Kick-off: tandem gear pump for tractors

Our tractor customer needs one hydraulic gear pump that feeds two separate circuits from a single engine drive: the larger flow for the hitch and auxiliaries, the smaller for the steering. We plan 3,000 a year.

Performance
- At 2,000 rpm, 175 bar and 80 °C: at least 28 L/min to the hitch and 18 L/min to the steering.
- The tractor's relief valves hold each circuit at 175 bar. Both may be at that pressure continuously.
- Speed is 500 to 3,000 rpm, anticlockwise facing the shaft. The gear train can give 100 N·m.
- Mineral oil, -20 to 80 °C. The outside sees mud and washing.

What it fits
- The engine's gear case has an SAE J744 A two-bolt mounting: 82.55 mm pilot, M10 bolts at 106.4 mm centres, level with the shaft. The joint must hold the case's oil.
- The existing drive gear has 75 mm pitch diameter and 20° teeth. Its hub is 20 mm long, with a 1:8 taper bore, 17.46 mm at the large end, and a slot for a 4 mm half-moon key.
- Facing the shaft, pressure pipes arrive from the right (M18 x 1.5, ISO 6149) and suction hoses from the left (M26 x 1.5, ISO 9974-1).
- Some tractors have one suction hose, at the front, for both circuits. Some bring the steering's return back to the pump, by an M18 x 1.5 pipe from the right.

Room and mass
- 240 mm behind the mounting face. From the shaft axis: 75 mm up, 55 mm down, 70 mm to each side, pipe fittings not counted.
- At most 9 kg, because one fitter holds it up while starting the bolts.

Pumps travel loose, without the drive gear, and the shaft end must arrive unmarked.

We are a hydraulic pump shop. We can't shave gear teeth, and we have no heat treatment for light alloys.

# The design

**1. What the brief asks in numbers**

28 and 18 L/min at 2,000 rpm are 14 and 9 cm³ a turn before leakage. I aim for about 16 and 11. With both circuits at 175 bar, torque is 27.5 cm³ x 17.5 MPa / 2π = 77 N·m, or 87 at an assumed 88% mechanical efficiency. The drive gear then pushes the shaft sideways with 87 / 0.0375 / cos 20° = 2.5 kN.

**2. Two gear pairs in line**

One drive gear between two idlers would make a shorter pump. But its second mesh has its outlet on the left, and the pressure pipes all come from the right. So two pairs stand one behind the other, each with its idler above the drive gear. The stack is flange, front body, centre plate, rear body and cover: 17 + 72 + 44 + 62 + 16 = 211 mm.

**3. Tooth size follows from the hub**

- The 17.46 mm taper needs a journal of about 18 mm, and so a bush 20 mm outside. The tooth root must lie well outside that bush, since the land between them seals.
- Twelve teeth of module 2 have a 20.2 mm root, which leaves 0.1 mm of land. Module 3 with the same body wall reaches 77 mm above the shaft, over the 75 allowed.
- Module 2.5 gives a 25.25 mm root, 36.45 mm tips and 31.4 mm centres. A profile shift of 0.3 just avoids undercut teeth (the limit is 5/17 = 0.294).
- Each millimetre of width displaces 2π(18.225² - 15.7² - 7.38²/12) = 510 mm³. Widths of 32 and 22 mm give 16.3 and 11.2 cm³.

**4. A coupling between the sections**

One long shaft would run in four bushes in line. The free dowel fits at the two joints between the bodies can offset the sections by 0.03 mm, while a bush has 0.025 mm of radial play. So the input shaft ends in a tang, and a floating coupling with crossed slots turns the rear drive gear. It carries 35 N·m. The tang, 8 x 17.5 mm, sees 35,000 / (0.25 x 17.5 x 8²), about 125 MPa of shear.

**5. Side faces that close their own gap**

Fixed side plates need a running gap, and leakage grows with its cube, which hurts most at 500 rpm. Instead, sliding bearing blocks are pressed on to the gears by outlet oil. A 3-shaped seal on each back bounds 965 mm² of pressure, against 835 to 905 mm² on the gear side. The surplus of at least 60 mm² gives 1 kN. A nylon strip keeps the rubber out of the gap. Channels drain both ends of the bushes to the inlet, so the shaft's lip seal sees only suction pressure.

Oil pushes a front gear sideways with at most 17.5 x 36.45 x 32 = 20.4 kN. Each bush bears on about 17 mm of journal: 10.2 kN / (18 x 17) = 33 MPa. The engine gear's middle is 45 mm ahead of the front bush's, and the two bushes are 52 mm apart. So it adds 2.47 x 97 / 52 = 4.6 kN at the front bush, making about 48 MPa if the loads line up. The bushes are PTFE-lined, and their life at this load and 3,000 rpm is to be tested. The undercut beside the gear at the drive end has a 1.5 mm radius, because that journal also carries the engine gear's bending. That is 2.47 kN x 45 mm = 111 N·m, or 196 MPa on 17.95 mm, reversing every turn. Fatigue of shaft and coupling, notches included, has to be worked out before release.

**6. Aluminium bodies, iron ends**

The two bodies hold about 640 cm³ of metal. In iron they would add 2.9 kg and bring the pump to nearly 11 kg. In 6061-T6 they share one extruded section. The walls above and below the bores are 17.5 mm: 17.5 x 67.9 / (2 x 17.55) = 34 MPa mean tension, before bending. Block and bush play together exceed the 0.025 mm tip clearance, so the teeth wipe their own track into the aluminium during running-in.

The flange and cover are ductile iron, because they carry the bolts. The centre plate is grey iron.

**7. Four bolts hold the pressure**

Pressure over the whole area inside a body seal, about 3,200 mm², opens a joint with 56 kN. Four M10 class 10.9 bolts at 50 N·m give about 29 kN each (torque factor 0.17), 118 kN in all. At -20 °C the aluminium shrinks 0.06 mm more than the bolts, out of their 0.38 mm stretch, which leaves about 98 kN. They enter the flange by 12.5 mm.

**8. One suction hose, and a return**

A 16 mm gallery runs through both bodies and the plate and joins the inlets. Feeding the rear section at 3,000 rpm, oil moves at 2.8 m/s in the plate and an estimated 3.8 m/s past the blocks. An M18 port in the plate leads into the gallery for the steering's return or for priming. A plug closes it otherwise.

**9. Making, at 3,000 a year**

- Flange, plate, cover: sand-cast, machined, then painted outside with joints and ports masked. Draft is 5° on the flange and 1.5° on the others. Pilot and seal bore are turned in one chucking.
- Bodies: extruded, sawn, ports tapped, then bored, faced and grooved.
- Gears and shafts: 16MnCr5 bar, turned, hobbed in two cuts because we can't shave, carburised, journals ground. Journals lie below the tooth root, so the hob runs out.
- Coupling: turned, slotted, carburised.
- Blocks: A356 gravity die castings, delivered in T6, machined, lapped and tinned.
- Balance seals: compression-moulded nitrile. Backup strips (PA6) and shipping sleeve (HDPE): injection moulded.
- Plug: turned from free-cutting steel, zinc plated.
- Bought: bushes, O-rings, lip seal with washer and circlip, key, dowels, tie bolts, nut, washers. For tractors with one suction hose, also an M26 x 1.5 plug with its sealing ring. Neither is in the model yet.

**10. Assembly**

1. Press bushes into the blocks, and dowels into the bodies. Lay in the body seals.
2. Put one block into the front end of each body, then its balance seal and backup strip.
3. Fit lip seal, washer and circlip in the flange.
4. Set the front body on the flange. Insert input shaft, idler and second block with its seal and strip.
5. Add coupling and centre plate.
6. Add the rear body, its gears and last block, then the cover.
7. Tighten the tie bolts crosswise. Check that the shaft turns.
8. Fit the plug with its O-ring. Run in and test each section.
9. Fit key, pilot O-ring, sleeve, spring washer and nut. For a tractor with one suction hose, pack the M26 x 1.5 plug and its ring with the pump.

**11. Check against the brief**

| Target | Verdict |
|---|---|
| 28 and 18 L/min | To be tested. 32.6 and 22.4 in theory, so 86% and 80% volumetric efficiency suffice |
| 100 N·m | Met by calculation: 87 at the assumed 88% efficiency; 77% would still do |
| 175 bar continuous | Joints met by calculation, 118 kN, or about 98 at -20 °C, against 56. Life of the bushes, and of the bodies under pressure cycles, to be tested. Fatigue of shaft and coupling not shown yet |
| 500 to 3,000 rpm, -20 to 80 °C | To be tested, above all hot at 500 rpm and cold at the start |
| Rotation, mounting, hub, ports | Met: outlets right for this rotation, 82.55 mm pilot, 11 mm holes at 106.4, hub 1.5 mm clear of the pilot, M18 x 1.5 right, M26 x 1.5 left. The 2.5 mm pilot O-ring in its 1.9 mm groove is squeezed 24% to hold the case's oil |
| One suction hose, steering return | Connections met by the gallery and the plate's port, which is too small for a suction line. Whether the rear section fills through the gallery at 3,000 rpm isn't shown: the suction loss has to be worked out, hot and cold. With one hose, the rear inlet needs an M26 x 1.5 plug. We pack one, with its sealing ring, with every pump for those tractors |
| 240 mm behind the face | Met: 216 over the bolt heads |
| 75 up, 55 down, 70 to each side | Met: 68, 48, 63 |
| 9 kg | Estimated 7.9, to be weighed |
| Shaft end protected | To be tested by dropping. The sleeve covers the taper, the nut the thread |
| Mud and washing | To be tested. Bare oiled iron would rust on its surface, so the plate is painted outside, like the flange and cover |
| 3,000 a year, shop limits | Shop limits met: teeth are hobbed, not shaved, and the light alloys arrive in T6. Machine hours for 3,000 a year are still to be worked out |

Trade-offs I accept:
- The bodies stand close to the mounting bolts, which want socket heads or a slim socket.
- A hub longer than 22 mm would leave the nut too little thread.
- A smaller drive gear pushes harder on the shaft, and needs the sum worked again for its direction.
- Tooth flanks stay unground after hardening.

design.py (build123d, millimetres) builds the pieces and their assembly, and ends with product, the parts list, where each made piece names the folder of its shop programs. Its other words: bodies: what moves as one, the first standing still; joins: how the copies of a body hold; joints: a tree, each at 0 in the pose drawn; flexible: thin and springy; couples: gears, screws, belts and cables; order: each copy with the way it comes from, and how far; show: about six seconds of the product at work; stands: false if it is held, hung or bolted down; mounted: what a wall, door or bench holds; part_of: the larger machine; yearly: how many are made in a year; spec: the ratings, loads, sizes and flows of such a product; tolerances: datums, sizes and fits that matter, by piece.

FILE: design.py
"""Tandem gear pump for a tractor: 16 + 11 cm3 a turn, 175 bar, anticlockwise facing the shaft.

Each piece has z along the shafts, pointing to the drive end, and x toward the outlets.
"""
from math import atan, cos, degrees, pi, radians, sqrt, tan

from build123d import *


# Gears
MODULE, TEETH, SHIFT, PRESSURE_ANGLE = 2.5, 12, 0.3, 20
BACKLASH, ROOT_FILLET = 0.05, 1.0
CENTRES = 31.4
FRONT_GEAR, REAR_GEAR = 32, 22  # face widths, at 0.51 cm3 a turn for each mm
BORE = MODULE * (TEETH + 2 + 2 * SHIFT)
TIP_D, ROOT_D = BORE - 0.05, BORE - 4.5 * MODULE
MID = CENTRES / 2
AXES = [(0, -MID), (0, MID)]  # drive gear and idler, from the middle of a body

# Bearing blocks, bushes and balance seals
BLOCK_ROOM, SIDE_GAP, BACK_GAP = 20, 0.03, 0.05
BLOCK_T, BLOCK_D, BLOCK_WAIST_R = BLOCK_ROOM - SIDE_GAP - BACK_GAP, BORE - 0.05, 6
BUSH_BORE, BUSH_D, BUSH_L, BUSH_SUNK = 18, 20, 18, 1  # ISO 3547 bush as fitted in its 20 H6 seat
BUSH_TIGHT, SEAT_BREAK = 0.05, 0.3  # the free bush is so much larger, inside and outside
RELIEF_LAND, RELIEF_W, RELIEF_DEEP, RELIEF_R = 6.6, 8, 1.5, 2  # let trapped oil out of the mesh
RIM_CHAMFER, RIM_FROM, RIM_TO = 1.2, -40, 135  # leads outlet pressure round the tooth gaps, and the block into its bore
RIM_PATH_R = BLOCK_D / 2 + 0.3  # the point of the cutter runs just outside the rim
RIM_DEEP = RIM_CHAMFER + RIM_PATH_R - BLOCK_D / 2
DRAIN_W, DRAIN_DEEP = 4, 1.5  # from both ends of each bush to the inlet
TRACK_IN, TRACK_OUT, TRACK_DEEP = 11.2, 15, 2  # radii and depth of the 3-shaped groove
TRACK_WAIST, TRACK_BEND, TRACK_WRAP = -3, 18.5, 146  # centres of its reverse bends: x at the waist, radius and angle at the tails
FEED_D, FEED_X, FEED_DEEP = 10, 11, 1  # lets outlet oil in behind the balance seal
BACKUP_R, BACKUP_W, BACKUP_H = TRACK_IN + 0.1, 1.3, 1.1
BALANCE_W, BALANCE_H, LEDGE_H, TAIL_TIGHT = 1.2, 2.4, 1.1, 0.3  # the rubber, unsqueezed

# Shafts
JOURNAL_D, JOURNAL_L = BUSH_BORE - 0.05, 19.5
UNDERCUT_R, UNDERCUT_W = 0.5, 2  # for the grinding wheel
COVE_R, COVE_IN_JOURNAL, COVE_IN_FACE = 1.5, 0.2, 0.05  # the undercut of the drive end, which the engine's gear bends
COVE_X, COVE_Z = JOURNAL_D / 2 - COVE_IN_JOURNAL + COVE_R, COVE_R - COVE_IN_FACE
CENTRE_D = 5
CENTRE_DEEP = CENTRE_D * cos(radians(30))  # 60 degree centre holes
TAPER, TAPER_FROM, TAPER_TO = 1 / 8, 4, 26.5  # Group 2 taper 1:8, from the mounting face; a hub 17.46 x 20 seats 1.5 +/- 0.2 clear of the pilot
TAPER_D = JOURNAL_D - (TAPER_TO - TAPER_FROM) * TAPER
SHAFT_END, THREAD_D, THREAD_PITCH, NECK_D, NECK_W = 41, 12, 1.5, 9.7, 3
KEY_W, KEY_H, KEY_D, KEY_AT, KEY_TOP = 4, 6.5, 16, 16, 9.7  # DIN 6888 half-moon key 4 x 6.5, its size
KEY_SEAT = KEY_W - 0.03  # the tight seat of DIN 6888, 4 P9
KEY_CENTRE = KEY_TOP - KEY_H + KEY_D / 2
TANG_D, TANG_W, TANG_L, TANG_R, TANG_GAP = 17.5, 8, 15, 2, 9
COUPLING_D, COUPLING_L, SLOT_W, SLOT_DEEP, SLOT_R = 20.5, 32, TANG_W + 0.2, 12, 1
SLEEVE_D, SLEEVE_L, SLEEVE_AT, SLEEVE_DRAFT = 21.5, 23, 28, 2
SLEEVE_PLAY, LIP_BORE = 0.3, 12.5
NUT_AF, NUT_H = 18, 10.8
WASHER_D, WASHER_BORE, WASHER_T = 21.1, 12.2, 2.5  # DIN 127 spring washer

# The section of the stack
CROWN_R, CORNER_R, BLEND_R = 51.5, 11, 12
PAD_X, PAD_H, PAD_SLOPE = 42, 54, 2  # the flats that carry the ports
WAIST = 30  # across the figure-eight bore
GALLERY_D, GALLERY_X = 16, -17  # joins the inlets, past the blocks and through the centre plate
BOLT_PITCH, BOLT_D, BOLT_L, BOLT_HOLE = 60, 10, 205, 11  # length and clearance holes
BOLT_THREAD, BOLT_CORE = 45, 8.5
BOLT_AF, BOLT_HEAD, BOLT_WASHER_D, BOLT_WASHER_T = 16, 6.4, 20, 2
BOLTS = [(x * BOLT_PITCH / 2, y * BOLT_PITCH / 2) for x, y in ((1, 1), (-1, 1), (-1, -1), (1, -1))]
SIDE = BOLT_PITCH + 2 * CORNER_R
DOWELS = [(-17, 39.5), (14, -41)]  # uneven, so that the housings fit one way only
DOWEL_D, DOWEL_L, DOWEL_DEEP = 6, 14, 8
DOWEL_PRESS, DOWEL_SLIP = DOWEL_D - 0.02, DOWEL_D + 0.03  # reamed tight in the bodies and free in the castings
LOOP_R, LOOP_CORD, LOOP_W, LOOP_DEEP = 22.5, 2, 2.7, 1.5  # body seal and its groove
LOOP_BOW = 20  # x of the centre of the arc on which the seal passes outside the gallery
LEAD = 0.5  # lead-in chamfers

# Ports, each with its length of full thread: outlets to ISO 6149-1, inlets to ISO 9974-1
OUTLET = dict(thread=18, pitch=1.5, full=14.5, spot=30, mouth=19.8, cone=2.4, throat=12)
INLET = dict(thread=26, pitch=1.5, full=16, spot=35, mouth=26.2, cone=0, throat=24.5)
SPOT_DEEP, CONE_ANGLE, OUTLET_BACK = 1, 15, 4.5
DRILL_ANGLE = 140
TAP_LEAD, TAP_ROOM = 2.5, 1.5  # pitches tapped beyond the full thread, and drilled beyond those

# Flange: SAE J744 A two-bolt
PILOT_D, PILOT_H, PILOT_CHAMFER, MOUNT_PITCH, MOUNT_HOLE = 82.55, 6.4, 1, 106.4, 11
MOUNTS = [(-MOUNT_PITCH / 2, 0), (MOUNT_PITCH / 2, 0)]
PILOT_GROOVE_D, PILOT_RING, PILOT_CORD = 89, 82, 2.5  # the O-ring at the foot of the pilot seals on the gear case
PILOT_GROOVE_DEEP = 1.9
FLANGE_T, FLANGE_R, FLANGE_DRAFT, CAST_FILLET = 17, 48, 5, 2
EAR_T, EAR_X, EAR_SLOPE, EAR_R = 11, 63, 32, 9
EAR_SEAT_D, EAR_SEAT_DEEP = 22, 1
BLIND_THREAD, BLIND_HOLE = 19, 21.3  # behind the pilot: 15.2 of full thread for lower tie bolts that enter 12.5
SHAFT_HOLE = 20
SEAL_D, SEAL_T, SEAL_TIGHT, SHIM_T = 28, 7, 0.2, 1  # DIN 3760 lip seal 18 x 28 x 7 and its DIN 988 washer
CLIP_D, CLIP_W, CLIP_T, CLIP_BAND, CLIP_Z = 29.4, 1.3, 1.2, 2.9, -2.5  # DIN 472 circlip and its groove
SEAL_Z = CLIP_Z - SHIM_T - SEAL_T

# Centre plate, plug and rear cover
DRAFT = 1.5
PLATE_T, PLATE_FLAT = 44, 40.8
CHAMBER_D = COUPLING_D + 1
PLUG_UP, PLUG_BACK, PLUG_AF, PLUG_HEAD = 6, 20, 24, 8
PLUG_L, PLUG_NECK_D, PLUG_NECK_W, PLUG_RING, PLUG_CORD = 12.5, 15.7, 2.5, 15.3, 2.2  # ISO 6149-3 stud end
HEX_LAND, HEX_CHAMFER = 0.2, 30
COVER_T, COVER_R = 16, 3
SEAT_D, SEAT_DEEP = 26, 3.5  # under the tie bolts, with room for a socket
NOTCH_W, NOTCH_L, NOTCH_DEEP, NOTCH_R, NOTCH_DRAFT = 16, 11, 4.5, 2, 10

# Places along the stack, behind the mounting face
FRONT_L, REAR_L = FRONT_GEAR + 2 * BLOCK_ROOM, REAR_GEAR + 2 * BLOCK_ROOM
Y_PLATE = FLANGE_T + FRONT_L
Y_REAR = Y_PLATE + PLATE_T
Y_COVER = Y_REAR + REAR_L
Y_SEAT = Y_COVER + COVER_T - SEAT_DEEP
NOSE = FLANGE_T + BLOCK_ROOM  # from the front gear to the mounting face
TAIL = BLOCK_ROOM + (PLATE_T - TANG_GAP) / 2  # from a drive gear to the end of its tang

UP = (Align.CENTER, Align.CENTER, Align.MIN)
DOWN = (Align.CENTER, Align.CENTER, Align.MAX)


def polar(r, angle):
    return Vector(r, 0).rotate(Axis.Z, angle)


def stack_outline(grow=0):
    """A crown above and below, and a round corner about each tie bolt."""
    with BuildSketch() as s:
        Circle(CROWN_R + grow)
        Rectangle(BOLT_PITCH + CORNER_R, 3 * CROWN_R, mode=Mode.INTERSECT)
        RectangleRounded(SIDE + 2 * grow, SIDE + 2 * grow, CORNER_R + grow)
        fillet([v for v in s.vertices() if abs(Vector(v).length - CROWN_R - grow) < 0.01], BLEND_R - grow)
    return s.sketch


def body_outline():
    with BuildSketch() as s:
        add(stack_outline())
        side = [(SIDE / 2, -PAD_H / 2 - PAD_SLOPE), (PAD_X, -PAD_H / 2), (PAD_X, PAD_H / 2), (SIDE / 2, PAD_H / 2 + PAD_SLOPE)]
        Polygon(*side, *[(-x, -y) for x, y in side], align=None)
    return s.sketch


def bore_outline(d=BORE):
    with BuildSketch() as s:
        with Locations(*AXES):
            Circle(d / 2)
        Rectangle(WAIST, CENTRES)
        with Locations((GALLERY_X, 0)):
            Circle(GALLERY_D / 2)
    return s.sketch


def loop_outline(r):
    """An oval at radius r round both gears, bowed out on the inlet side."""
    bow = Vector(-LOOP_BOW, MID)
    x, y, _ = Vector(0, MID) + bow.normalized() * r
    with BuildSketch() as s:
        with BuildLine():
            Line((r, -MID), (r, MID))
            ThreePointArc((r, MID), (0, MID + r), (x, y))
            RadiusArc((x, y), (x, -y), -bow.length - r)
            ThreePointArc((x, -y), (0, -MID - r), (r, -MID))
        make_face()
    return s.sketch


def block_outline(grow=0):
    reach = BLOCK_D / 2 + BLOCK_WAIST_R
    axis, waist, r = Vector(0, MID), Vector(sqrt(reach**2 - MID**2), 0), BLOCK_D / 2 + grow
    x, y, _ = axis + (waist - axis) * (r / reach)
    with BuildSketch() as s:
        with BuildLine():
            for k in (1, -1):
                ThreePointArc((k * x, k * y), (0, k * (MID + r)), (-k * x, k * y))
                RadiusArc((-k * x, k * y), (-k * x, -k * y), reach - r)
        make_face()
    return s.sketch


def relief_outline():
    with BuildSketch() as s:
        with GridLocations(RELIEF_LAND + WAIST / 2, 0, 2, 1):
            RectangleRounded(WAIST / 2, RELIEF_W, RELIEF_R)
    return s.sketch


def rim_chamfer():
    """The chamfer on the block's upper lobe. The rim stays square from its end to the inlet, where the teeth seal."""
    with BuildPart() as p:
        with BuildSketch(Plane.XZ.rotated((0, 0, RIM_FROM))):
            Polygon((RIM_PATH_R - RIM_DEEP, 0), (RIM_PATH_R + RIM_DEEP, 0), (RIM_PATH_R, RIM_DEEP), align=None)
        revolve(revolution_arc=RIM_TO - RIM_FROM)
        with Locations(*[polar(RIM_PATH_R, angle) for angle in (RIM_FROM, RIM_TO)]):
            Cone(RIM_DEEP, 0, RIM_DEEP, align=UP)
    return Pos(0, MID) * p.part


def track_line(r):
    """A 3 at radius r round both journals, open to the inlet; its tails turn outward where the teeth seal.

    Outlet oil presses on the 965 mm2 outside it, against 835 to 905 mm2 on the gear side.
    The surplus lies in the deep waist, so that it presses the block on near its middle.
    """
    axis, waist = Vector(0, MID), Vector(TRACK_WAIST, 0)
    tail, bend = axis + polar(TRACK_BEND, TRACK_WRAP), TRACK_BEND - r
    upper = [tail + polar(bend, TRACK_WRAP + 90), tail + polar(bend, TRACK_WRAP + 135), axis + polar(r, TRACK_WRAP),
             axis + polar(r, 0), axis + (waist - axis).normalized() * r]
    points = [*upper, waist - Vector((waist - axis).length - r, 0), *[Vector(p.X, -p.Y) for p in reversed(upper)]]
    return Wire([Edge.make_three_point_arc(*points[k:k + 3]) for k in range(0, 9, 2)])


def track_band(inner, outer):
    a, b = track_line(inner), track_line(outer)
    with BuildSketch() as s:
        with BuildLine():
            add([a, b])
            Line(a @ 0, b @ 0)
            Line(a @ 1, b @ 1)
        make_face()
    return s.sketch


def flange_outline():
    touch = polar(FLANGE_R, 90 - EAR_SLOPE)
    ear = touch.Y - (EAR_X - touch.X) * tan(radians(EAR_SLOPE))
    side = [(touch.X, -touch.Y), (EAR_X, -ear), (EAR_X, ear), (touch.X, touch.Y)]
    with BuildSketch() as s:
        Circle(FLANGE_R)
        Polygon(*side, *[(-x, -y) for x, y in side], align=None)
        add(Pos(0, MID) * stack_outline())
        fillet([v for v in s.vertices() if abs(v.X) > SIDE / 2 - 0.1 and v.Y < touch.Y], EAR_R)
    return s.sketch


def drafted(outline, height, angle):
    """An outline on the parting z = 0, narrowing as it is drawn up or down to height."""
    with BuildPart() as p:
        extrude(outline, height, dir=(0, 0, 1))
        draft(p.faces() - p.faces().filter_by(Axis.Z), Plane.XY, angle if height > 0 else -angle)
    return p.part


def port_depths(port):
    """How deep a port is tapped."""
    tapped = port["full"] + TAP_LEAD * port["pitch"]
    return tapped, tapped + TAP_ROOM * port["pitch"]


def port_room(port, reach, sunk):
    """Spot face, sealing cone, thread, tap hole and throat, down from a face at z = 0."""
    r, core, throat = port["thread"] / 2, (port["thread"] - port["pitch"]) / 2, port["throat"] / 2
    seat = port["mouth"] / 2 - port["cone"] * tan(radians(CONE_ANGLE))
    (tapped, floor), point = port_depths(port), throat / tan(radians(DRILL_ANGLE / 2))
    steps = [(0, 0), (port["mouth"] / 2, 0), (seat, port["cone"]), (r, port["cone"] + seat - r), (r, tapped),
             (core, tapped), (core, floor), (throat, floor), (throat, reach - sunk), (0, reach - sunk + point)]
    with BuildPart() as p:
        with BuildSketch(Plane.XZ):
            Polygon(*[(x, -sunk - z) for x, z in dict.fromkeys(steps)], align=None)
        revolve()
        if sunk:
            Cylinder(port["spot"] / 2, sunk, align=DOWN)
    return p.part


def flange_casting(stock=0):
    """The eared plate, and behind it a boss of the stack's section, blended into the ears."""
    boss = FLANGE_T - EAR_T + stock
    with BuildPart() as p:
        Cylinder(2 * EAR_X, EAR_T, align=UP)
        add(Pos(0, MID) * drafted(stack_outline(), -boss, FLANGE_DRAFT))
        fillet([e for e in p.edges().group_by(Axis.Z)[2] if not e.is_closed], CAST_FILLET)
        add(drafted(flange_outline(), -boss, FLANGE_DRAFT), mode=Mode.INTERSECT)
        add(drafted(flange_outline(), EAR_T + stock, FLANGE_DRAFT))
    return Pos(0, 0, -EAR_T) * p.part


def make_flange():
    with BuildPart() as p:
        add(flange_casting())
        Cylinder(PILOT_GROOVE_D / 2, PILOT_GROOVE_DEEP, align=DOWN, mode=Mode.SUBTRACT)
        with Locations((0, 0, PILOT_H)):
            Cylinder(PILOT_D / 2, PILOT_H + PILOT_GROOVE_DEEP, align=DOWN)
            CounterBoreHole(SHAFT_HOLE / 2, SEAL_D / 2, PILOT_H - SEAL_Z)
        chamfer(p.edges().group_by(Axis.Z)[-1], PILOT_CHAMFER)
        with Locations((0, 0, CLIP_Z)):
            Cylinder(CLIP_D / 2, CLIP_W, align=UP, mode=Mode.SUBTRACT)
        with Locations(*[Plane((x, y, -EAR_T), z_dir=(0, 0, -1)) for x, y in MOUNTS]):
            CounterBoreHole(MOUNT_HOLE / 2, EAR_SEAT_D / 2, EAR_SEAT_DEEP)
        with Locations((0, MID, -FLANGE_T)):
            with Locations(*BOLTS):
                Cylinder(BOLT_D / 2, BLIND_THREAD, align=UP, mode=Mode.SUBTRACT)
                Cylinder(BOLT_CORE / 2, BLIND_HOLE, align=UP, mode=Mode.SUBTRACT)
            with Locations(*DOWELS):
                Cylinder(DOWEL_SLIP / 2, DOWEL_DEEP, align=UP, mode=Mode.SUBTRACT)
    return p.part


def body(length):
    """The bore's mouths stay square: a chamfer would lead oil past the tails of the balance seals."""
    outlet, inlet = (port_room(port, PAD_X, SPOT_DEEP) for port in (OUTLET, INLET))
    with BuildPart() as p:
        extrude(body_outline(), -length)
        extrude(bore_outline(), -length, mode=Mode.SUBTRACT)
        with Locations(*BOLTS):
            Hole(BOLT_HOLE / 2)
        for z, way in ((0, -1), (-length, 1)):
            groove = Pos(0, 0, z) * (loop_outline(LOOP_R + LOOP_W / 2) - loop_outline(LOOP_R - LOOP_W / 2))
            extrude(groove, LOOP_DEEP, dir=(0, 0, way), mode=Mode.SUBTRACT)
            with Locations(*[Plane((x, y, z), z_dir=(0, 0, way)) for x, y in DOWELS]):
                Cylinder(DOWEL_PRESS / 2, DOWEL_DEEP, align=UP, mode=Mode.SUBTRACT)
        add(Pos(PAD_X, 0, -length / 2 - OUTLET_BACK) * Rot(0, 90, 0) * outlet, mode=Mode.SUBTRACT)
        add(Pos(-PAD_X, 0, -length / 2) * Rot(0, -90, 0) * inlet, mode=Mode.SUBTRACT)
    return p.part


def make_front_body():
    return body(FRONT_L)


def make_rear_body():
    return body(REAR_L)


def plate_casting(stock=0):
    with BuildPart() as p:
        parting = stack_outline(PLATE_T / 2 * tan(radians(DRAFT)))
        add(Pos(0, 0, -PLATE_T / 2) * drafted(parting, PLATE_T / 2 + stock, DRAFT))
        mirror(about=Plane.XY.offset(-PLATE_T / 2))
    return p.part


def make_centre_plate():
    """The plugged port leads into the gallery: the pump is primed through it, or the steering's return line is piped to it."""
    spare_port = port_room(OUTLET, PLATE_FLAT - GALLERY_X, 0)
    with BuildPart() as p:
        add(plate_casting())
        split(bisect_by=Plane.YZ.offset(PLATE_FLAT), keep=Keep.BOTTOM)
        with Locations(AXES[0]):
            Hole(CHAMBER_D / 2)
        with Locations((GALLERY_X, 0)):
            Hole(GALLERY_D / 2)
        with Locations(*BOLTS):
            Hole(BOLT_HOLE / 2)
        with Locations(*[(x, y, z) for x, y in DOWELS for z in (-DOWEL_DEEP, -PLATE_T)]):
            Cylinder(DOWEL_SLIP / 2, DOWEL_DEEP, align=UP, mode=Mode.SUBTRACT)
        add(Pos(PLATE_FLAT, PLUG_UP, -PLUG_BACK) * Rot(0, 90, 0) * spare_port, mode=Mode.SUBTRACT)
    return p.part


def cover_casting():
    with BuildPart() as notch:
        with BuildSketch():
            RectangleRounded(2 * NOTCH_L, NOTCH_W, 2 * COVER_R)
        extrude(amount=NOTCH_DEEP, taper=NOTCH_DRAFT)
        fillet(notch.edges().group_by(Axis.Z)[-1], NOTCH_R)
    with BuildPart() as p:
        add(drafted(stack_outline(), -COVER_T, DRAFT))
        fillet(p.edges().group_by(Axis.Z)[0], COVER_R)
        with Locations((SIDE / 2, 0, -COVER_T), (-SIDE / 2, 0, -COVER_T)):
            add(notch.part, mode=Mode.SUBTRACT)
    return p.part


def make_rear_cover():
    with BuildPart() as p:
        add(cover_casting())
        with Locations(Plane((0, 0, -COVER_T), x_dir=(1, 0, 0), z_dir=(0, 0, -1))):
            with Locations(*BOLTS):
                CounterBoreHole(BOLT_HOLE / 2, SEAT_D / 2, SEAT_DEEP)
        with Locations(*DOWELS):
            Cylinder(DOWEL_SLIP / 2, DOWEL_DEEP, align=DOWN, mode=Mode.SUBTRACT)
    return p.part


def make_bearing_block():
    """The lapped face that the gears run on is at z = 0; the back, with the seal and the bushes' lead-in, is on top."""
    rim = rim_chamfer()
    with BuildPart() as p:
        extrude(block_outline(), BLOCK_T)
        for z, way, edge in ((0, -1, SEAT_BREAK), (BLOCK_T, 1, LEAD)):
            with Locations(*[Plane((x, y, z), z_dir=(0, 0, way)) for x, y in AXES]):
                CounterSinkHole(BUSH_D / 2, BUSH_D / 2 + edge, counter_sink_angle=90)
            with BuildSketch(Plane.XY.offset(z)):
                for x, y in AXES:
                    SlotArc(Edge.make_line((x, y), (GALLERY_X, 0)), DRAIN_W)
            extrude(amount=DRAIN_DEEP, dir=(0, 0, -way), mode=Mode.SUBTRACT)
        extrude(relief_outline(), RELIEF_DEEP, mode=Mode.SUBTRACT)
        add([rim, rim.mirror(Plane.XZ)], mode=Mode.SUBTRACT)
        extrude(Pos(0, 0, BLOCK_T) * track_band(TRACK_IN, TRACK_OUT), TRACK_DEEP, dir=(0, 0, -1), mode=Mode.SUBTRACT)
        with Locations((FEED_X, 0, BLOCK_T)):
            Cylinder(FEED_D / 2, FEED_DEEP, align=DOWN, mode=Mode.SUBTRACT)
    return p.part


def track_strip(inner, width, height, past=0):
    with BuildPart() as p:
        with BuildSketch():
            add(track_band(inner, inner + width))
            add(block_outline(past), mode=Mode.INTERSECT)
        extrude(amount=height, dir=(0, 0, 1))
    return p.part


def make_backup_strip():
    return track_strip(BACKUP_R, BACKUP_W, BACKUP_H)


def make_balance_seal():
    """An L in section: its ledge lifts the backup strip across the gap behind the block, and its tails press on the bore."""
    with BuildPart() as p:
        add(track_strip(BACKUP_R, BACKUP_W + BALANCE_W, LEDGE_H, TAIL_TIGHT))
        add(track_strip(BACKUP_R + BACKUP_W, BALANCE_W, BALANCE_H, TAIL_TIGHT))
    return p.part

def gear_outline():
    """Involute teeth, the first on +x, cut as gaps from the tip circle."""
    alpha = radians(PRESSURE_ANGLE)
    base = MODULE * TEETH / 2 * cos(alpha)
    at_base = (pi / 2 + 2 * SHIFT * tan(alpha) - BACKLASH / MODULE) / TEETH + tan(alpha) - alpha
    flank = [polar(base / cos(a), degrees(at_base - tan(a) + a)) for a in map(radians, range(0, 43, 6))]
    foot = polar(ROOT_D / 2, degrees(at_base))
    across = Plane.XZ.rotated((0, 0, 180 / TEETH))
    other = lambda v: Vector(v.X, -v.Y).rotate(Axis.Z, 360 / TEETH)
    with BuildSketch() as gap:
        with BuildLine():
            Line(foot, flank[0])
            Spline(*flank)
            mirror(about=across)
            RadiusArc(foot, other(foot), -ROOT_D / 2)
            Line(flank[-1], other(flank[-1]))
        make_face()
        fillet(gap.vertices().sort_by_distance((0, 0, 0))[:2], ROOT_FILLET)
    with BuildSketch() as s:
        Circle(TIP_D / 2)
        with PolarLocations(0, TEETH):
            add(gap.sketch, mode=Mode.SUBTRACT)
    return s.sketch

def shaft_end(kind):
    """Radius and distance from the gear's face, for a plain journal, one with a tang, or the drive end."""
    r = JOURNAL_D / 2
    if kind == "taper":
        shoulder, end = NOSE + TAPER_TO, NOSE + SHAFT_END
        return [(r, NOSE + TAPER_FROM), (TAPER_D / 2, shoulder), (NECK_D / 2, shoulder), (NECK_D / 2, shoulder + NECK_W),
                (THREAD_D / 2, shoulder + NECK_W), (THREAD_D / 2, end - 1), (THREAD_D / 2 - 1, end)]
    if kind == "tang":
        return [(r, JOURNAL_L), (TANG_D / 2, JOURNAL_L + 2), (TANG_D / 2, TAIL - LEAD), (TANG_D / 2 - LEAD, TAIL)]
    return [(r, JOURNAL_L - LEAD), (r - LEAD, JOURNAL_L)]


def gear_shaft(width, front, rear):
    """A gear from z = 0 to -width, in one piece with both its shaft ends."""
    with BuildPart() as p:
        extrude(gear_outline(), width, dir=(0, 0, -1))
        for kind, face in ((front, Location()), (rear, Pos(0, 0, -width) * Rot(180, 0, 0))):
            points = shaft_end(kind)
            end = points[-1][1]
            with BuildSketch(Plane(face * Plane.XZ.location)):
                Polygon((0, 0), (JOURNAL_D / 2, 0), *points, (CENTRE_D / 2, end), (0, end - CENTRE_DEEP), align=None)
                if kind != "taper":
                    with Locations((JOURNAL_D / 2, UNDERCUT_W / 2)):
                        SlotOverall(UNDERCUT_W, 2 * UNDERCUT_R, rotation=90, mode=Mode.SUBTRACT)
            revolve()
            if kind == "tang":
                with BuildSketch(Plane(face * Pos(0, 0, end) * Plane.XZ.location)):
                    with GridLocations(TANG_W + TANG_D, 0, 2, 1):
                        RectangleRounded(TANG_D, 2 * TANG_L, TANG_R)
                    with GridLocations(TANG_W, 0, 2, 1):
                        RegularPolygon(LEAD, 4)
                extrude(amount=TANG_D, both=True, mode=Mode.SUBTRACT)
    return p.part


def make_input_shaft():
    with BuildPart() as p:
        add(gear_shaft(FRONT_GEAR, "taper", "tang"))
        Cone(COVE_X, JOURNAL_D / 2, COVE_Z, align=UP)
        with Locations((0, 0, COVE_Z)):
            Torus(COVE_X, COVE_R, mode=Mode.SUBTRACT)
        with Locations((KEY_CENTRE, 0, NOSE + KEY_AT)):
            Cylinder(KEY_D / 2, KEY_SEAT, rotation=(90, 0, 0), mode=Mode.SUBTRACT)
    return p.part


def make_front_idler():
    return gear_shaft(FRONT_GEAR, "plain", "plain")


def make_rear_drive_gear():
    return gear_shaft(REAR_GEAR, "tang", "plain")


def make_rear_idler():
    return gear_shaft(REAR_GEAR, "plain", "plain")


def make_coupling():
    """A link with a slot in each end, square to each other: it floats on the two tangs."""
    with BuildPart() as p:
        Cylinder(COUPLING_D / 2, COUPLING_L)
        chamfer(p.edges().filter_by(GeomType.CIRCLE), LEAD)
        for plane, side in ((Plane.XZ, 1), (Plane.YZ, -1)):
            with BuildSketch(plane):
                with Locations((0, side * COUPLING_L / 2)):
                    RectangleRounded(SLOT_W, 2 * SLOT_DEEP, SLOT_R)
                    RegularPolygon(SLOT_W / 2 + LEAD, 4)
            extrude(amount=COUPLING_D, both=True, mode=Mode.SUBTRACT)
    return p.part


def hexagon(af, height):
    """A hexagon on z = 0, its corners turned off on both faces."""
    corner, flat = af / sqrt(3) + 0.1, af / 2 - HEX_LAND
    drop = (corner - flat) * tan(radians(HEX_CHAMFER))
    with BuildPart() as p:
        with BuildSketch():
            RegularPolygon(af / 2, 6, major_radius=False)
        extrude(amount=height)
        with BuildSketch(Plane.XZ):
            Polygon((0, 0), (flat, 0), (corner, drop), (corner, height - drop), (flat, height), (0, height), align=None)
        revolve(mode=Mode.INTERSECT)
    return p.part


def make_plug():
    with BuildPart() as p:
        add(hexagon(PLUG_AF, PLUG_HEAD))
        Cylinder(PLUG_NECK_D / 2, PLUG_NECK_W, align=DOWN)
        with Locations((0, 0, -PLUG_L)):
            Cylinder(OUTLET["thread"] / 2, PLUG_L - PLUG_NECK_W, align=UP)
        chamfer(p.edges().sort_by(Axis.Z)[0], 2 * LEAD)
    return p.part


def make_sleeve():
    """Covers taper and key until the pump is fitted. It clears the taper; the nut holds its lip on the shaft's shoulder."""
    lip, mouth = SLEEVE_AT - TAPER_TO, (TAPER_D + SLEEVE_PLAY) / 2
    with BuildPart() as p:
        Cone(SLEEVE_D / 2 + SLEEVE_L * tan(radians(SLEEVE_DRAFT)), SLEEVE_D / 2, SLEEVE_L, align=DOWN)
        Hole(LIP_BORE / 2)
        with Locations((0, 0, -lip)):
            Cone(mouth + SLEEVE_L * TAPER / 2, mouth, SLEEVE_L, align=DOWN, mode=Mode.SUBTRACT)
        for depth, width in ((lip, KEY_W + SLEEVE_PLAY), (SLEEVE_L, KEY_W + 3 * SLEEVE_PLAY)):
            with BuildSketch(Plane.XY.offset(-depth)):
                roof = KEY_TOP + SLEEVE_PLAY / 2 + (depth + KEY_AT - SLEEVE_AT) * TAPER / 2
                Rectangle(roof, width, align=(Align.MIN, Align.CENTER))
        loft(mode=Mode.SUBTRACT)
    return p.part


# Bought parts
def ring(outside, bore, height, gap=0):
    with BuildPart() as p:
        Cylinder(outside / 2, height, align=UP)
        Hole(bore / 2)
        if gap:
            with Locations((0, -outside / 2)):
                Box(gap, outside, 3 * height, mode=Mode.SUBTRACT)
    return p.part


def make_bush():
    return ring(BUSH_D + BUSH_TIGHT, BUSH_BORE + BUSH_TIGHT, BUSH_L)


def make_seal_washer():
    return ring(SEAL_D - 0.1, SHAFT_HOLE, SHIM_T)


def make_bolt_washer():
    return ring(BOLT_WASHER_D, BOLT_D + 0.5, BOLT_WASHER_T)


def make_spring_washer():
    return ring(WASHER_D, WASHER_BORE, WASHER_T, gap=1.5)


def make_circlip():
    with BuildPart() as p:
        add(ring(CLIP_D, CLIP_D - 2 * CLIP_BAND, CLIP_T, gap=8))
        with Locations(polar(12.3, -68), polar(12.3, -112)):
            Cylinder(2.2, CLIP_T, align=UP)
            Hole(1)
    return p.part


def make_shaft_seal():
    r, lip = (SEAL_D + SEAL_TIGHT) / 2, JOURNAL_D / 2 - SEAL_TIGHT
    with BuildPart() as p:
        with BuildSketch(Plane.XZ):
            Polygon((r, 0), (r, SEAL_T), (lip + 1, SEAL_T), (lip + 1, 4), (lip, 2), (lip + 1, 1), (lip + 2.2, 1),
                    (lip + 2.2, SEAL_T - 1.5), (r - 1.5, SEAL_T - 1.5), (r - 1.5, 0), align=None)
        revolve()
    return p.part


def make_body_seal():
    path = loop_outline(LOOP_R).wire()
    with BuildPart() as p:
        with BuildSketch(Plane(path @ 0, z_dir=path % 0)):
            Circle(LOOP_CORD / 2)
        sweep(path=path)
    return p.part


def o_ring(bore, cord):
    with BuildPart() as p:
        Torus((bore + cord) / 2, cord / 2)
    return p.part


def make_plug_seal():
    return o_ring(PLUG_RING, PLUG_CORD)


def make_pilot_seal():
    return o_ring(PILOT_RING, PILOT_CORD)


def make_key():
    with BuildPart() as p:
        Cylinder(KEY_D / 2, KEY_W, rotation=(90, 0, 0))
        split(bisect_by=Plane.YZ.offset(KEY_H - KEY_D / 2), keep=Keep.BOTTOM)
    return p.part


def make_dowel():
    with BuildPart() as p:
        Cylinder(DOWEL_D / 2, DOWEL_L, align=UP)
        chamfer(p.edges().filter_by(GeomType.CIRCLE), 0.6)
    return p.part


def make_tie_bolt():
    with BuildPart() as p:
        add(hexagon(BOLT_AF, BOLT_HEAD))
        Cylinder(BOLT_D / 2, BOLT_L, align=DOWN)
        chamfer(p.edges().sort_by(Axis.Z)[0], 0.6)
    return p.part


def make_nut():
    with BuildPart() as p:
        add(hexagon(NUT_AF, NUT_H))
        with Locations((0, 0, NUT_H)):
            CounterSinkHole(THREAD_D / 2, THREAD_D / 2 + LEAD, counter_sink_angle=90)
    return p.part


def at(y, spot=(0, 0)):
    """A place y behind the mounting face; spot is across and up from the middle of the stack."""
    return Location((spot[0], y, FLANGE_R + MID + spot[1]), (90, 0, 0))


DRIVE, IDLER = AXES
GEAR_FACES = [(NOSE, NOSE + FRONT_GEAR), (Y_REAR + BLOCK_ROOM, Y_REAR + BLOCK_ROOM + REAR_GEAR)]
JOINTS = [(FLANGE_T, 1), (Y_PLATE, -1), (Y_REAR, 1), (Y_COVER, -1)]  # each with the side that its body lies on


def copies(name, *numbers):
    return [f"{name}-{n}" for n in numbers]


def put(names, way, travel):
    return {"put": names, "from": way, "travel": travel}


def block_group(n):
    return {"group": f"block {n}", "steps": [
        {"put": [f"Bearing block-{n}"]}, put(copies("Bush", 2 * n - 1, 2 * n), FRONT if n % 2 else BEHIND, 25)]}


def sealed_block(n):
    """A block goes into the bore first; then its seal and backup strip are tucked in."""
    return [f"@block {n}", f"Balance seal-{n}", f"Backup strip-{n}"]


def body_group(name, n):
    return {"group": name, "steps": [
        {"put": [f"{name}-1"]},
        put([*copies("Dowel", 4 * n - 3, 4 * n - 2), f"Body seal-{2 * n - 1}"], FRONT, 15),
        put([*copies("Dowel", 4 * n - 1, 4 * n), f"Body seal-{2 * n}"], BEHIND, 15),
        *[put([piece], FRONT, 40) for piece in sealed_block(2 * n - 1)]]}


def gear_limits(width, *more):
    journals = [[JOURNAL_D / 2, 0, z] for z in (JOURNAL_L / 2, -width - JOURNAL_L / 2)]
    return {"datums": [journals[0], [ROOT_D / 2, 0, 0]], "features": [
        *[{"at": spot, "size": "h6", "ra": 0.2} for spot in journals],
        {"at": [TIP_D / 2, 0, -width / 2], "size": "h6", "position": 0.01},
        {"at": [ROOT_D / 2, 0, -width], "place": 0.01, "ra": 0.2}, *more]}


def dowel_limits(*levels, up=0):
    return [{"at": [x, y + up, z], "size": "H7", "position": 0.03} for x, y in DOWELS for z in levels]


def body_limits(length):
    land, bores = (LOOP_R + PAD_X) / 2, [[0, side * (MID + BORE / 2), -length / 2] for side in (-1, 1)]
    return {"datums": [[land, 0, 0], bores[0], [PAD_X, PAD_H / 3, -length / 4]], "features": [
        *[{"at": spot, "size": "H7", "position": 0.02, "ra": 0.8} for spot in bores],
        *dowel_limits(-DOWEL_DEEP / 2, DOWEL_DEEP / 2 - length),
        {"at": [land, 0, -length], "place": 0.02}, *[{"at": [LOOP_R, 0, z], "place": 0.02} for z in (-LOOP_DEEP, LOOP_DEEP - length)]]}


def block_limits():
    rim, land = MID + BLOCK_D / 2, -(BUSH_D + BLOCK_D) / 4
    seats = [[BUSH_D / 2, y, BLOCK_T / 2] for x, y in AXES]
    return {"datums": [[land, MID, BLOCK_T], seats[0]], "features": [
        {"at": [land, MID, 0], "place": 0.02, "ra": 0.2}, {"at": [0, MID + (TRACK_IN + TRACK_OUT) / 2, BLOCK_T - TRACK_DEEP], "place": 0.03},
        *[{"at": [0, side * rim, BLOCK_T / 2], "size": "h7", "position": 0.025} for side in (1, -1)],
        *[{"at": spot, "size": "H6", "position": 0.02} for spot in seats]]}


def flange_limits():
    pilot = [PILOT_D / 2, 0, PILOT_H / 2]
    dowels = dowel_limits(DOWEL_DEEP / 2 - FLANGE_T, up=MID)
    return {"datums": [[0, MID, -FLANGE_T], *[hole["at"] for hole in dowels]], "features": [
        *dowels, {"at": pilot, "size": [-0.05, 0], "position": 0.05}, {"at": [0, MID + CROWN_R - 5, 0], "place": 0.05},
        {"at": [SEAL_D / 2, 0, SEAL_Z + SEAL_T / 2], "size": "H8", "position": 0.05, "ra": 1.6}]}


def plate_limits():
    dowels = dowel_limits(-DOWEL_DEEP / 2, DOWEL_DEEP / 2 - PLATE_T)
    return {"datums": [[LOOP_R, 0, 0], *[hole["at"] for hole in dowels[::2]]], "features": [
        *dowels, {"at": [LOOP_R, 0, -PLATE_T], "place": 0.02, "ra": 1.6}]}


def made(folder, material, finish, **more):
    return {"folder": folder, "material": material, "finish": finish, **more}


def thread(male, d, pitch, start, end):
    return [{"male": male, "d": d, "pitch": pitch, "from": start, "to": end}]


def plug_thread(male, start, end):
    return thread(male, OUTLET["thread"], OUTLET["pitch"], start, end)


FRONT, BEHIND, RIGHT = [0, -1, 0], [0, 1, 0], [1, 0, 0]
IRON, DUCTILE, ALUMINIUM, GEAR_STEEL = "cast iron", "ductile iron", "aluminium 6061-T6", "case-hardening steel 16MnCr5"
BAR = 175

if __name__ == "__main__":
    block, bush, backup, balance = make_bearing_block(), make_bush(), make_backup_strip(), make_balance_seal()
    loop, dowel, bolt, washer = make_body_seal(), make_dowel(), make_tie_bolt(), make_bolt_washer()
    blocks = [place for a, b in GEAR_FACES for place in (at(a - SIDE_GAP), at(b + SIDE_GAP) * Rot(180, 0, 0))]
    grooves = [place * Pos(0, 0, BLOCK_T - TRACK_DEEP) for place in blocks]
    plug_seat = at(Y_PLATE + PLUG_BACK, (PLATE_FLAT, PLUG_UP)) * Rot(0, 90, 0)
    assembly = Compound(children=[
        at(0, DRIVE) * make_flange(),  # Flange-1
        at(FLANGE_T) * make_front_body(),  # Front body-1
        at(Y_PLATE) * make_centre_plate(),  # Centre plate-1
        at(Y_REAR) * make_rear_body(),  # Rear body-1
        at(Y_COVER) * make_rear_cover(),  # Rear cover-1
        at(NOSE, DRIVE) * make_input_shaft(),  # Input shaft-1
        at(NOSE, IDLER) * Rot(0, 0, 180 / TEETH) * make_front_idler(),  # Front idler-1
        at(Y_PLATE + PLATE_T / 2, DRIVE) * make_coupling(),  # Coupling-1
        at(Y_REAR + BLOCK_ROOM, DRIVE) * Rot(0, 0, 90) * make_rear_drive_gear(),  # Rear drive gear-1
        at(Y_REAR + BLOCK_ROOM, IDLER) * Rot(0, 0, 180 / TEETH) * make_rear_idler(),  # Rear idler-1
        *[place * block for place in blocks],  # Bearing block
        *[place * Pos(x, y, BUSH_SUNK) * bush for place in blocks for x, y in AXES],  # Bush
        *[place * Pos(0, 0, TRACK_DEEP + BACK_GAP - BACKUP_H) * backup for place in grooves],  # Backup strip
        *[place * balance for place in grooves],  # Balance seal
        *[at(y + way * (LOOP_DEEP - LOOP_CORD / 2)) * loop for y, way in JOINTS],  # Body seal
        *[at(y + DOWEL_L / 2, spot) * dowel for y, way in JOINTS for spot in DOWELS],  # Dowel
        *[at(Y_SEAT, spot) * Rot(180, 0, 0) * washer for spot in BOLTS],  # Bolt washer
        *[at(Y_SEAT + BOLT_WASHER_T, spot) * Rot(180, 0, 0) * bolt for spot in BOLTS],  # Tie bolt
        plug_seat * Rot(0, 0, 13) * make_plug(),  # Plug-1
        plug_seat * Pos(0, 0, -PLUG_CORD / 2) * make_plug_seal(),  # Plug seal-1
        at(PILOT_GROOVE_DEEP - PILOT_CORD / 2, DRIVE) * make_pilot_seal(),  # Pilot seal-1
        at(-SEAL_Z, DRIVE) * make_shaft_seal(),  # Shaft seal-1
        at(SHIM_T - CLIP_Z, DRIVE) * make_seal_washer(),  # Seal washer-1
        at(-CLIP_Z, DRIVE) * make_circlip(),  # Circlip-1
        at(-KEY_AT, DRIVE) * Pos(KEY_CENTRE, 0) * Rot(0, -degrees(atan(TAPER / 2)), 0) * make_key(),  # Key-1
        at(-SLEEVE_AT, DRIVE) * make_sleeve(),  # Sleeve-1
        at(-SLEEVE_AT, DRIVE) * make_spring_washer(),  # Spring washer-1
        at(-SLEEVE_AT - WASHER_T, DRIVE) * Rot(0, 0, -17) * make_nut(),  # Nut-1
    ])

product = {
    "name": "Tandem hydraulic gear pump",
    "yearly": 3000,
    "pieces": {
        "Flange": made("flange", DUCTILE, "black paint"),
        "Front body": made("front_body", ALUMINIUM, "aluminium"),
        "Centre plate": made("centre_plate", IRON, "black paint", threads=plug_thread(
            False, *[[PLATE_FLAT - depth, PLUG_UP, -PLUG_BACK] for depth in (0, OUTLET["full"])])),
        "Rear body": made("rear_body", ALUMINIUM, "aluminium"),
        "Rear cover": made("rear_cover", DUCTILE, "black paint"),
        "Input shaft": made("input_shaft", GEAR_STEEL, "steel"),
        "Front idler": made("front_idler", GEAR_STEEL, "steel"),
        "Rear drive gear": made("rear_drive_gear", GEAR_STEEL, "steel"),
        "Rear idler": made("rear_idler", GEAR_STEEL, "steel"),
        "Coupling": made("coupling", GEAR_STEEL, "steel"),
        "Bearing block": made("bearing_block", "aluminium A356", "aluminium"),
        "Balance seal": made("balance_seal", "rubber NBR", "black rubber"),
        "Backup strip": made("backup_strip", "PA6", "blue plastic"),
        "Plug": made("plug", "free-cutting steel 11SMnPb30", "zinc steel", threads=plug_thread(
            True, [0, 0, -PLUG_NECK_W], [0, 0, -PLUG_L])),
        "Sleeve": made("sleeve", "HDPE", "#d8d8d0 plastic"),
        "Bush": {"bought": "PTFE-lined wrapped bush 18 x 20 x 18", "material": "steel", "finish": "bronze", "grams": 8},  # split steel, bronze and PTFE strip of ISO 3547 section, ordered 18 long
        "Body seal": {"bought": "O-ring 63 x 2, NBR 90", "material": "rubber NBR", "finish": "black rubber"},  # sold round, laid oval
        "Plug seal": {"bought": f"ORING {PLUG_RING}x{PLUG_CORD}", "material": "rubber NBR"},
        "Pilot seal": {"bought": f"ORING {PILOT_RING}x{PILOT_CORD}", "material": "rubber NBR", "finish": "black rubber"},
        "Shaft seal": {"bought": "radial lip seal DIN 3760 18 x 28 x 7, NBR", "material": "rubber NBR", "finish": "black rubber"},  # has a steel case and a garter spring
        "Seal washer": {"bought": "shim washer DIN 988 20 x 28 x 1", "material": "steel", "finish": "blackened steel"},
        "Circlip": {"bought": "circlip DIN 472 28 x 1.2", "material": "spring steel", "finish": "blackened steel", "flexible": True},
        "Key": {"bought": "Woodruff key DIN 6888 4 x 6.5", "material": "steel C45", "finish": "steel"},
        "Spring washer": {"bought": "spring washer DIN 127 B12", "material": "spring steel", "finish": "zinc steel"},
        "Nut": {"bought": f"ISO4032 M{THREAD_D}x{THREAD_PITCH}", "finish": "zinc steel"},  # fine pitch, sold as ISO 8673
        "Dowel": {"bought": f"ISO2338 {DOWEL_D}x{DOWEL_L}"},
        "Tie bolt": {"bought": f"hexagon bolt DIN 931 M{BOLT_D} x {BOLT_L}, class 10.9", "material": "bolt steel 23MnB4", "finish": "black zinc flake",  # 50 N m
                     "threads": thread(True, BOLT_D, BOLT_D - BOLT_CORE, [0, 0, BOLT_THREAD - BOLT_L], [0, 0, -BOLT_L])},
        "Bolt washer": {"bought": f"ISO7089 M{BOLT_D}", "finish": "black zinc flake"},  # 300 HV
    },
    "bodies": {
        "housing": ["Flange-1"],  # the blocks float in it by their end play, until seals and oil press them on the gears
        "shaft": ["Input shaft-1", "Key-1", "Sleeve-1", "Spring washer-1", "Nut-1",
                  "Coupling-1", "Rear drive gear-1"],  # the coupling turns the rear tang with about 3 degrees of play
        "front idler": ["Front idler-1"],
        "rear idler": ["Rear idler-1"],
    },
    "joins": [
        *[[f"Bush-{n}", f"Bearing block-{(n + 1) // 2}", "press"] for n in range(1, 9)],
        *[[f"Dowel-{n}", "Front body-1" if n <= 4 else "Rear body-1", "press"] for n in range(1, 9)],
        ["Shaft seal-1", "Flange-1", "press"], ["Key-1", "Input shaft-1", "press"],
        ["Pilot seal-1", "Flange-1", "press"],  # stretched over the pilot
    ],
    "joints": [
        {"name": name, "type": "hinge", "on": "housing", "moves": name, "at": at(y, axis).position, "axis": FRONT}
        for name, y, axis in (("shaft", NOSE, DRIVE), ("front idler", NOSE, IDLER), ("rear idler", Y_REAR + BLOCK_ROOM, IDLER))
    ],
    "couples": [
        {"follows": "front idler", "drive": "shaft", "ratio": -1, "between": ["Front idler-1", "Input shaft-1"]},
        {"follows": "rear idler", "drive": "shaft", "ratio": -1, "between": ["Rear idler-1", "Rear drive gear-1"]},
    ],
    "order": [
        *[block_group(n) for n in range(1, 5)], body_group("Front body", 1), body_group("Rear body", 2),
        {"group": "plug", "steps": [{"put": ["Plug-1"]}, put(["Plug seal-1"], [-1, 0, 0], 20)]},
        {"put": ["Flange-1"]},
        *[put([name], FRONT, 25) for name in ("Shaft seal-1", "Seal washer-1", "Circlip-1")],
        *[put([name], BEHIND, 150) for name in (
            "@Front body", "Input shaft-1", "Front idler-1", *sealed_block(2), "Coupling-1", "Centre plate-1",
            "@Rear body", "Rear drive gear-1", "Rear idler-1", *sealed_block(4), "Rear cover-1")],
        put(copies("Bolt washer", 1, 2, 3, 4), BEHIND, 15), put(copies("Tie bolt", 1, 2, 3, 4), BEHIND, BOLT_L + 10),
        put(["@plug"], RIGHT, 40), put(["Key-1"], RIGHT, 70),
        *[put([name], FRONT, 45) for name in ("Pilot seal-1", "Sleeve-1", "Spring washer-1", "Nut-1")],
    ],
    "show": [{"move": {"shaft": 1080}, "seconds": 6, "steady": True}],

    "stands": False, "mounted": ["Flange-1"], "part_of": "tractor",
    "tolerances": {
        "Flange": flange_limits(), "Centre plate": plate_limits(),
        "Front body": body_limits(FRONT_L), "Rear body": body_limits(REAR_L), "Bearing block": block_limits(),
        "Input shaft": gear_limits(FRONT_GEAR, {"at": [TAPER_D / 2 - 1, 0, NOSE + TAPER_TO], "place": 0.1},
                                   {"at": [KEY_TOP - KEY_H / 2, KEY_SEAT / 2, NOSE + KEY_AT], "place": 0.015}),
        "Front idler": gear_limits(FRONT_GEAR), "Rear drive gear": gear_limits(REAR_GEAR), "Rear idler": gear_limits(REAR_GEAR),
    },

    "spec": {
        "rpm": 3000, "celsius": [-20, 80],
        "mates": [["Flange-1", f"holes {MOUNT_PITCH}"], *[[b, t] for b in ("Front body-1", "Rear body-1") for t in ("M18x1.5", "M26x1.5")]],
        "loads": [{"joint": "shaft", "newton_metres": 87},  # at the taper; only 35 of it reach the rear section
                  {"in": "Front body-1", "bar": BAR}, {"in": "Rear body-1", "bar": BAR}],
        # The tooth gaps carry the oil from port to port; the mesh shuts the straight way, and only the outlet has the pressure
        "flows": [{"of": "oil", "bar": BAR, "in": at((a + b) / 2, (5 - PAD_X, 0)).position,
                   "out": at((a + b) / 2 + OUTLET_BACK, (PAD_X - 5, 0)).position} for a, b in GEAR_FACES],
    },
}
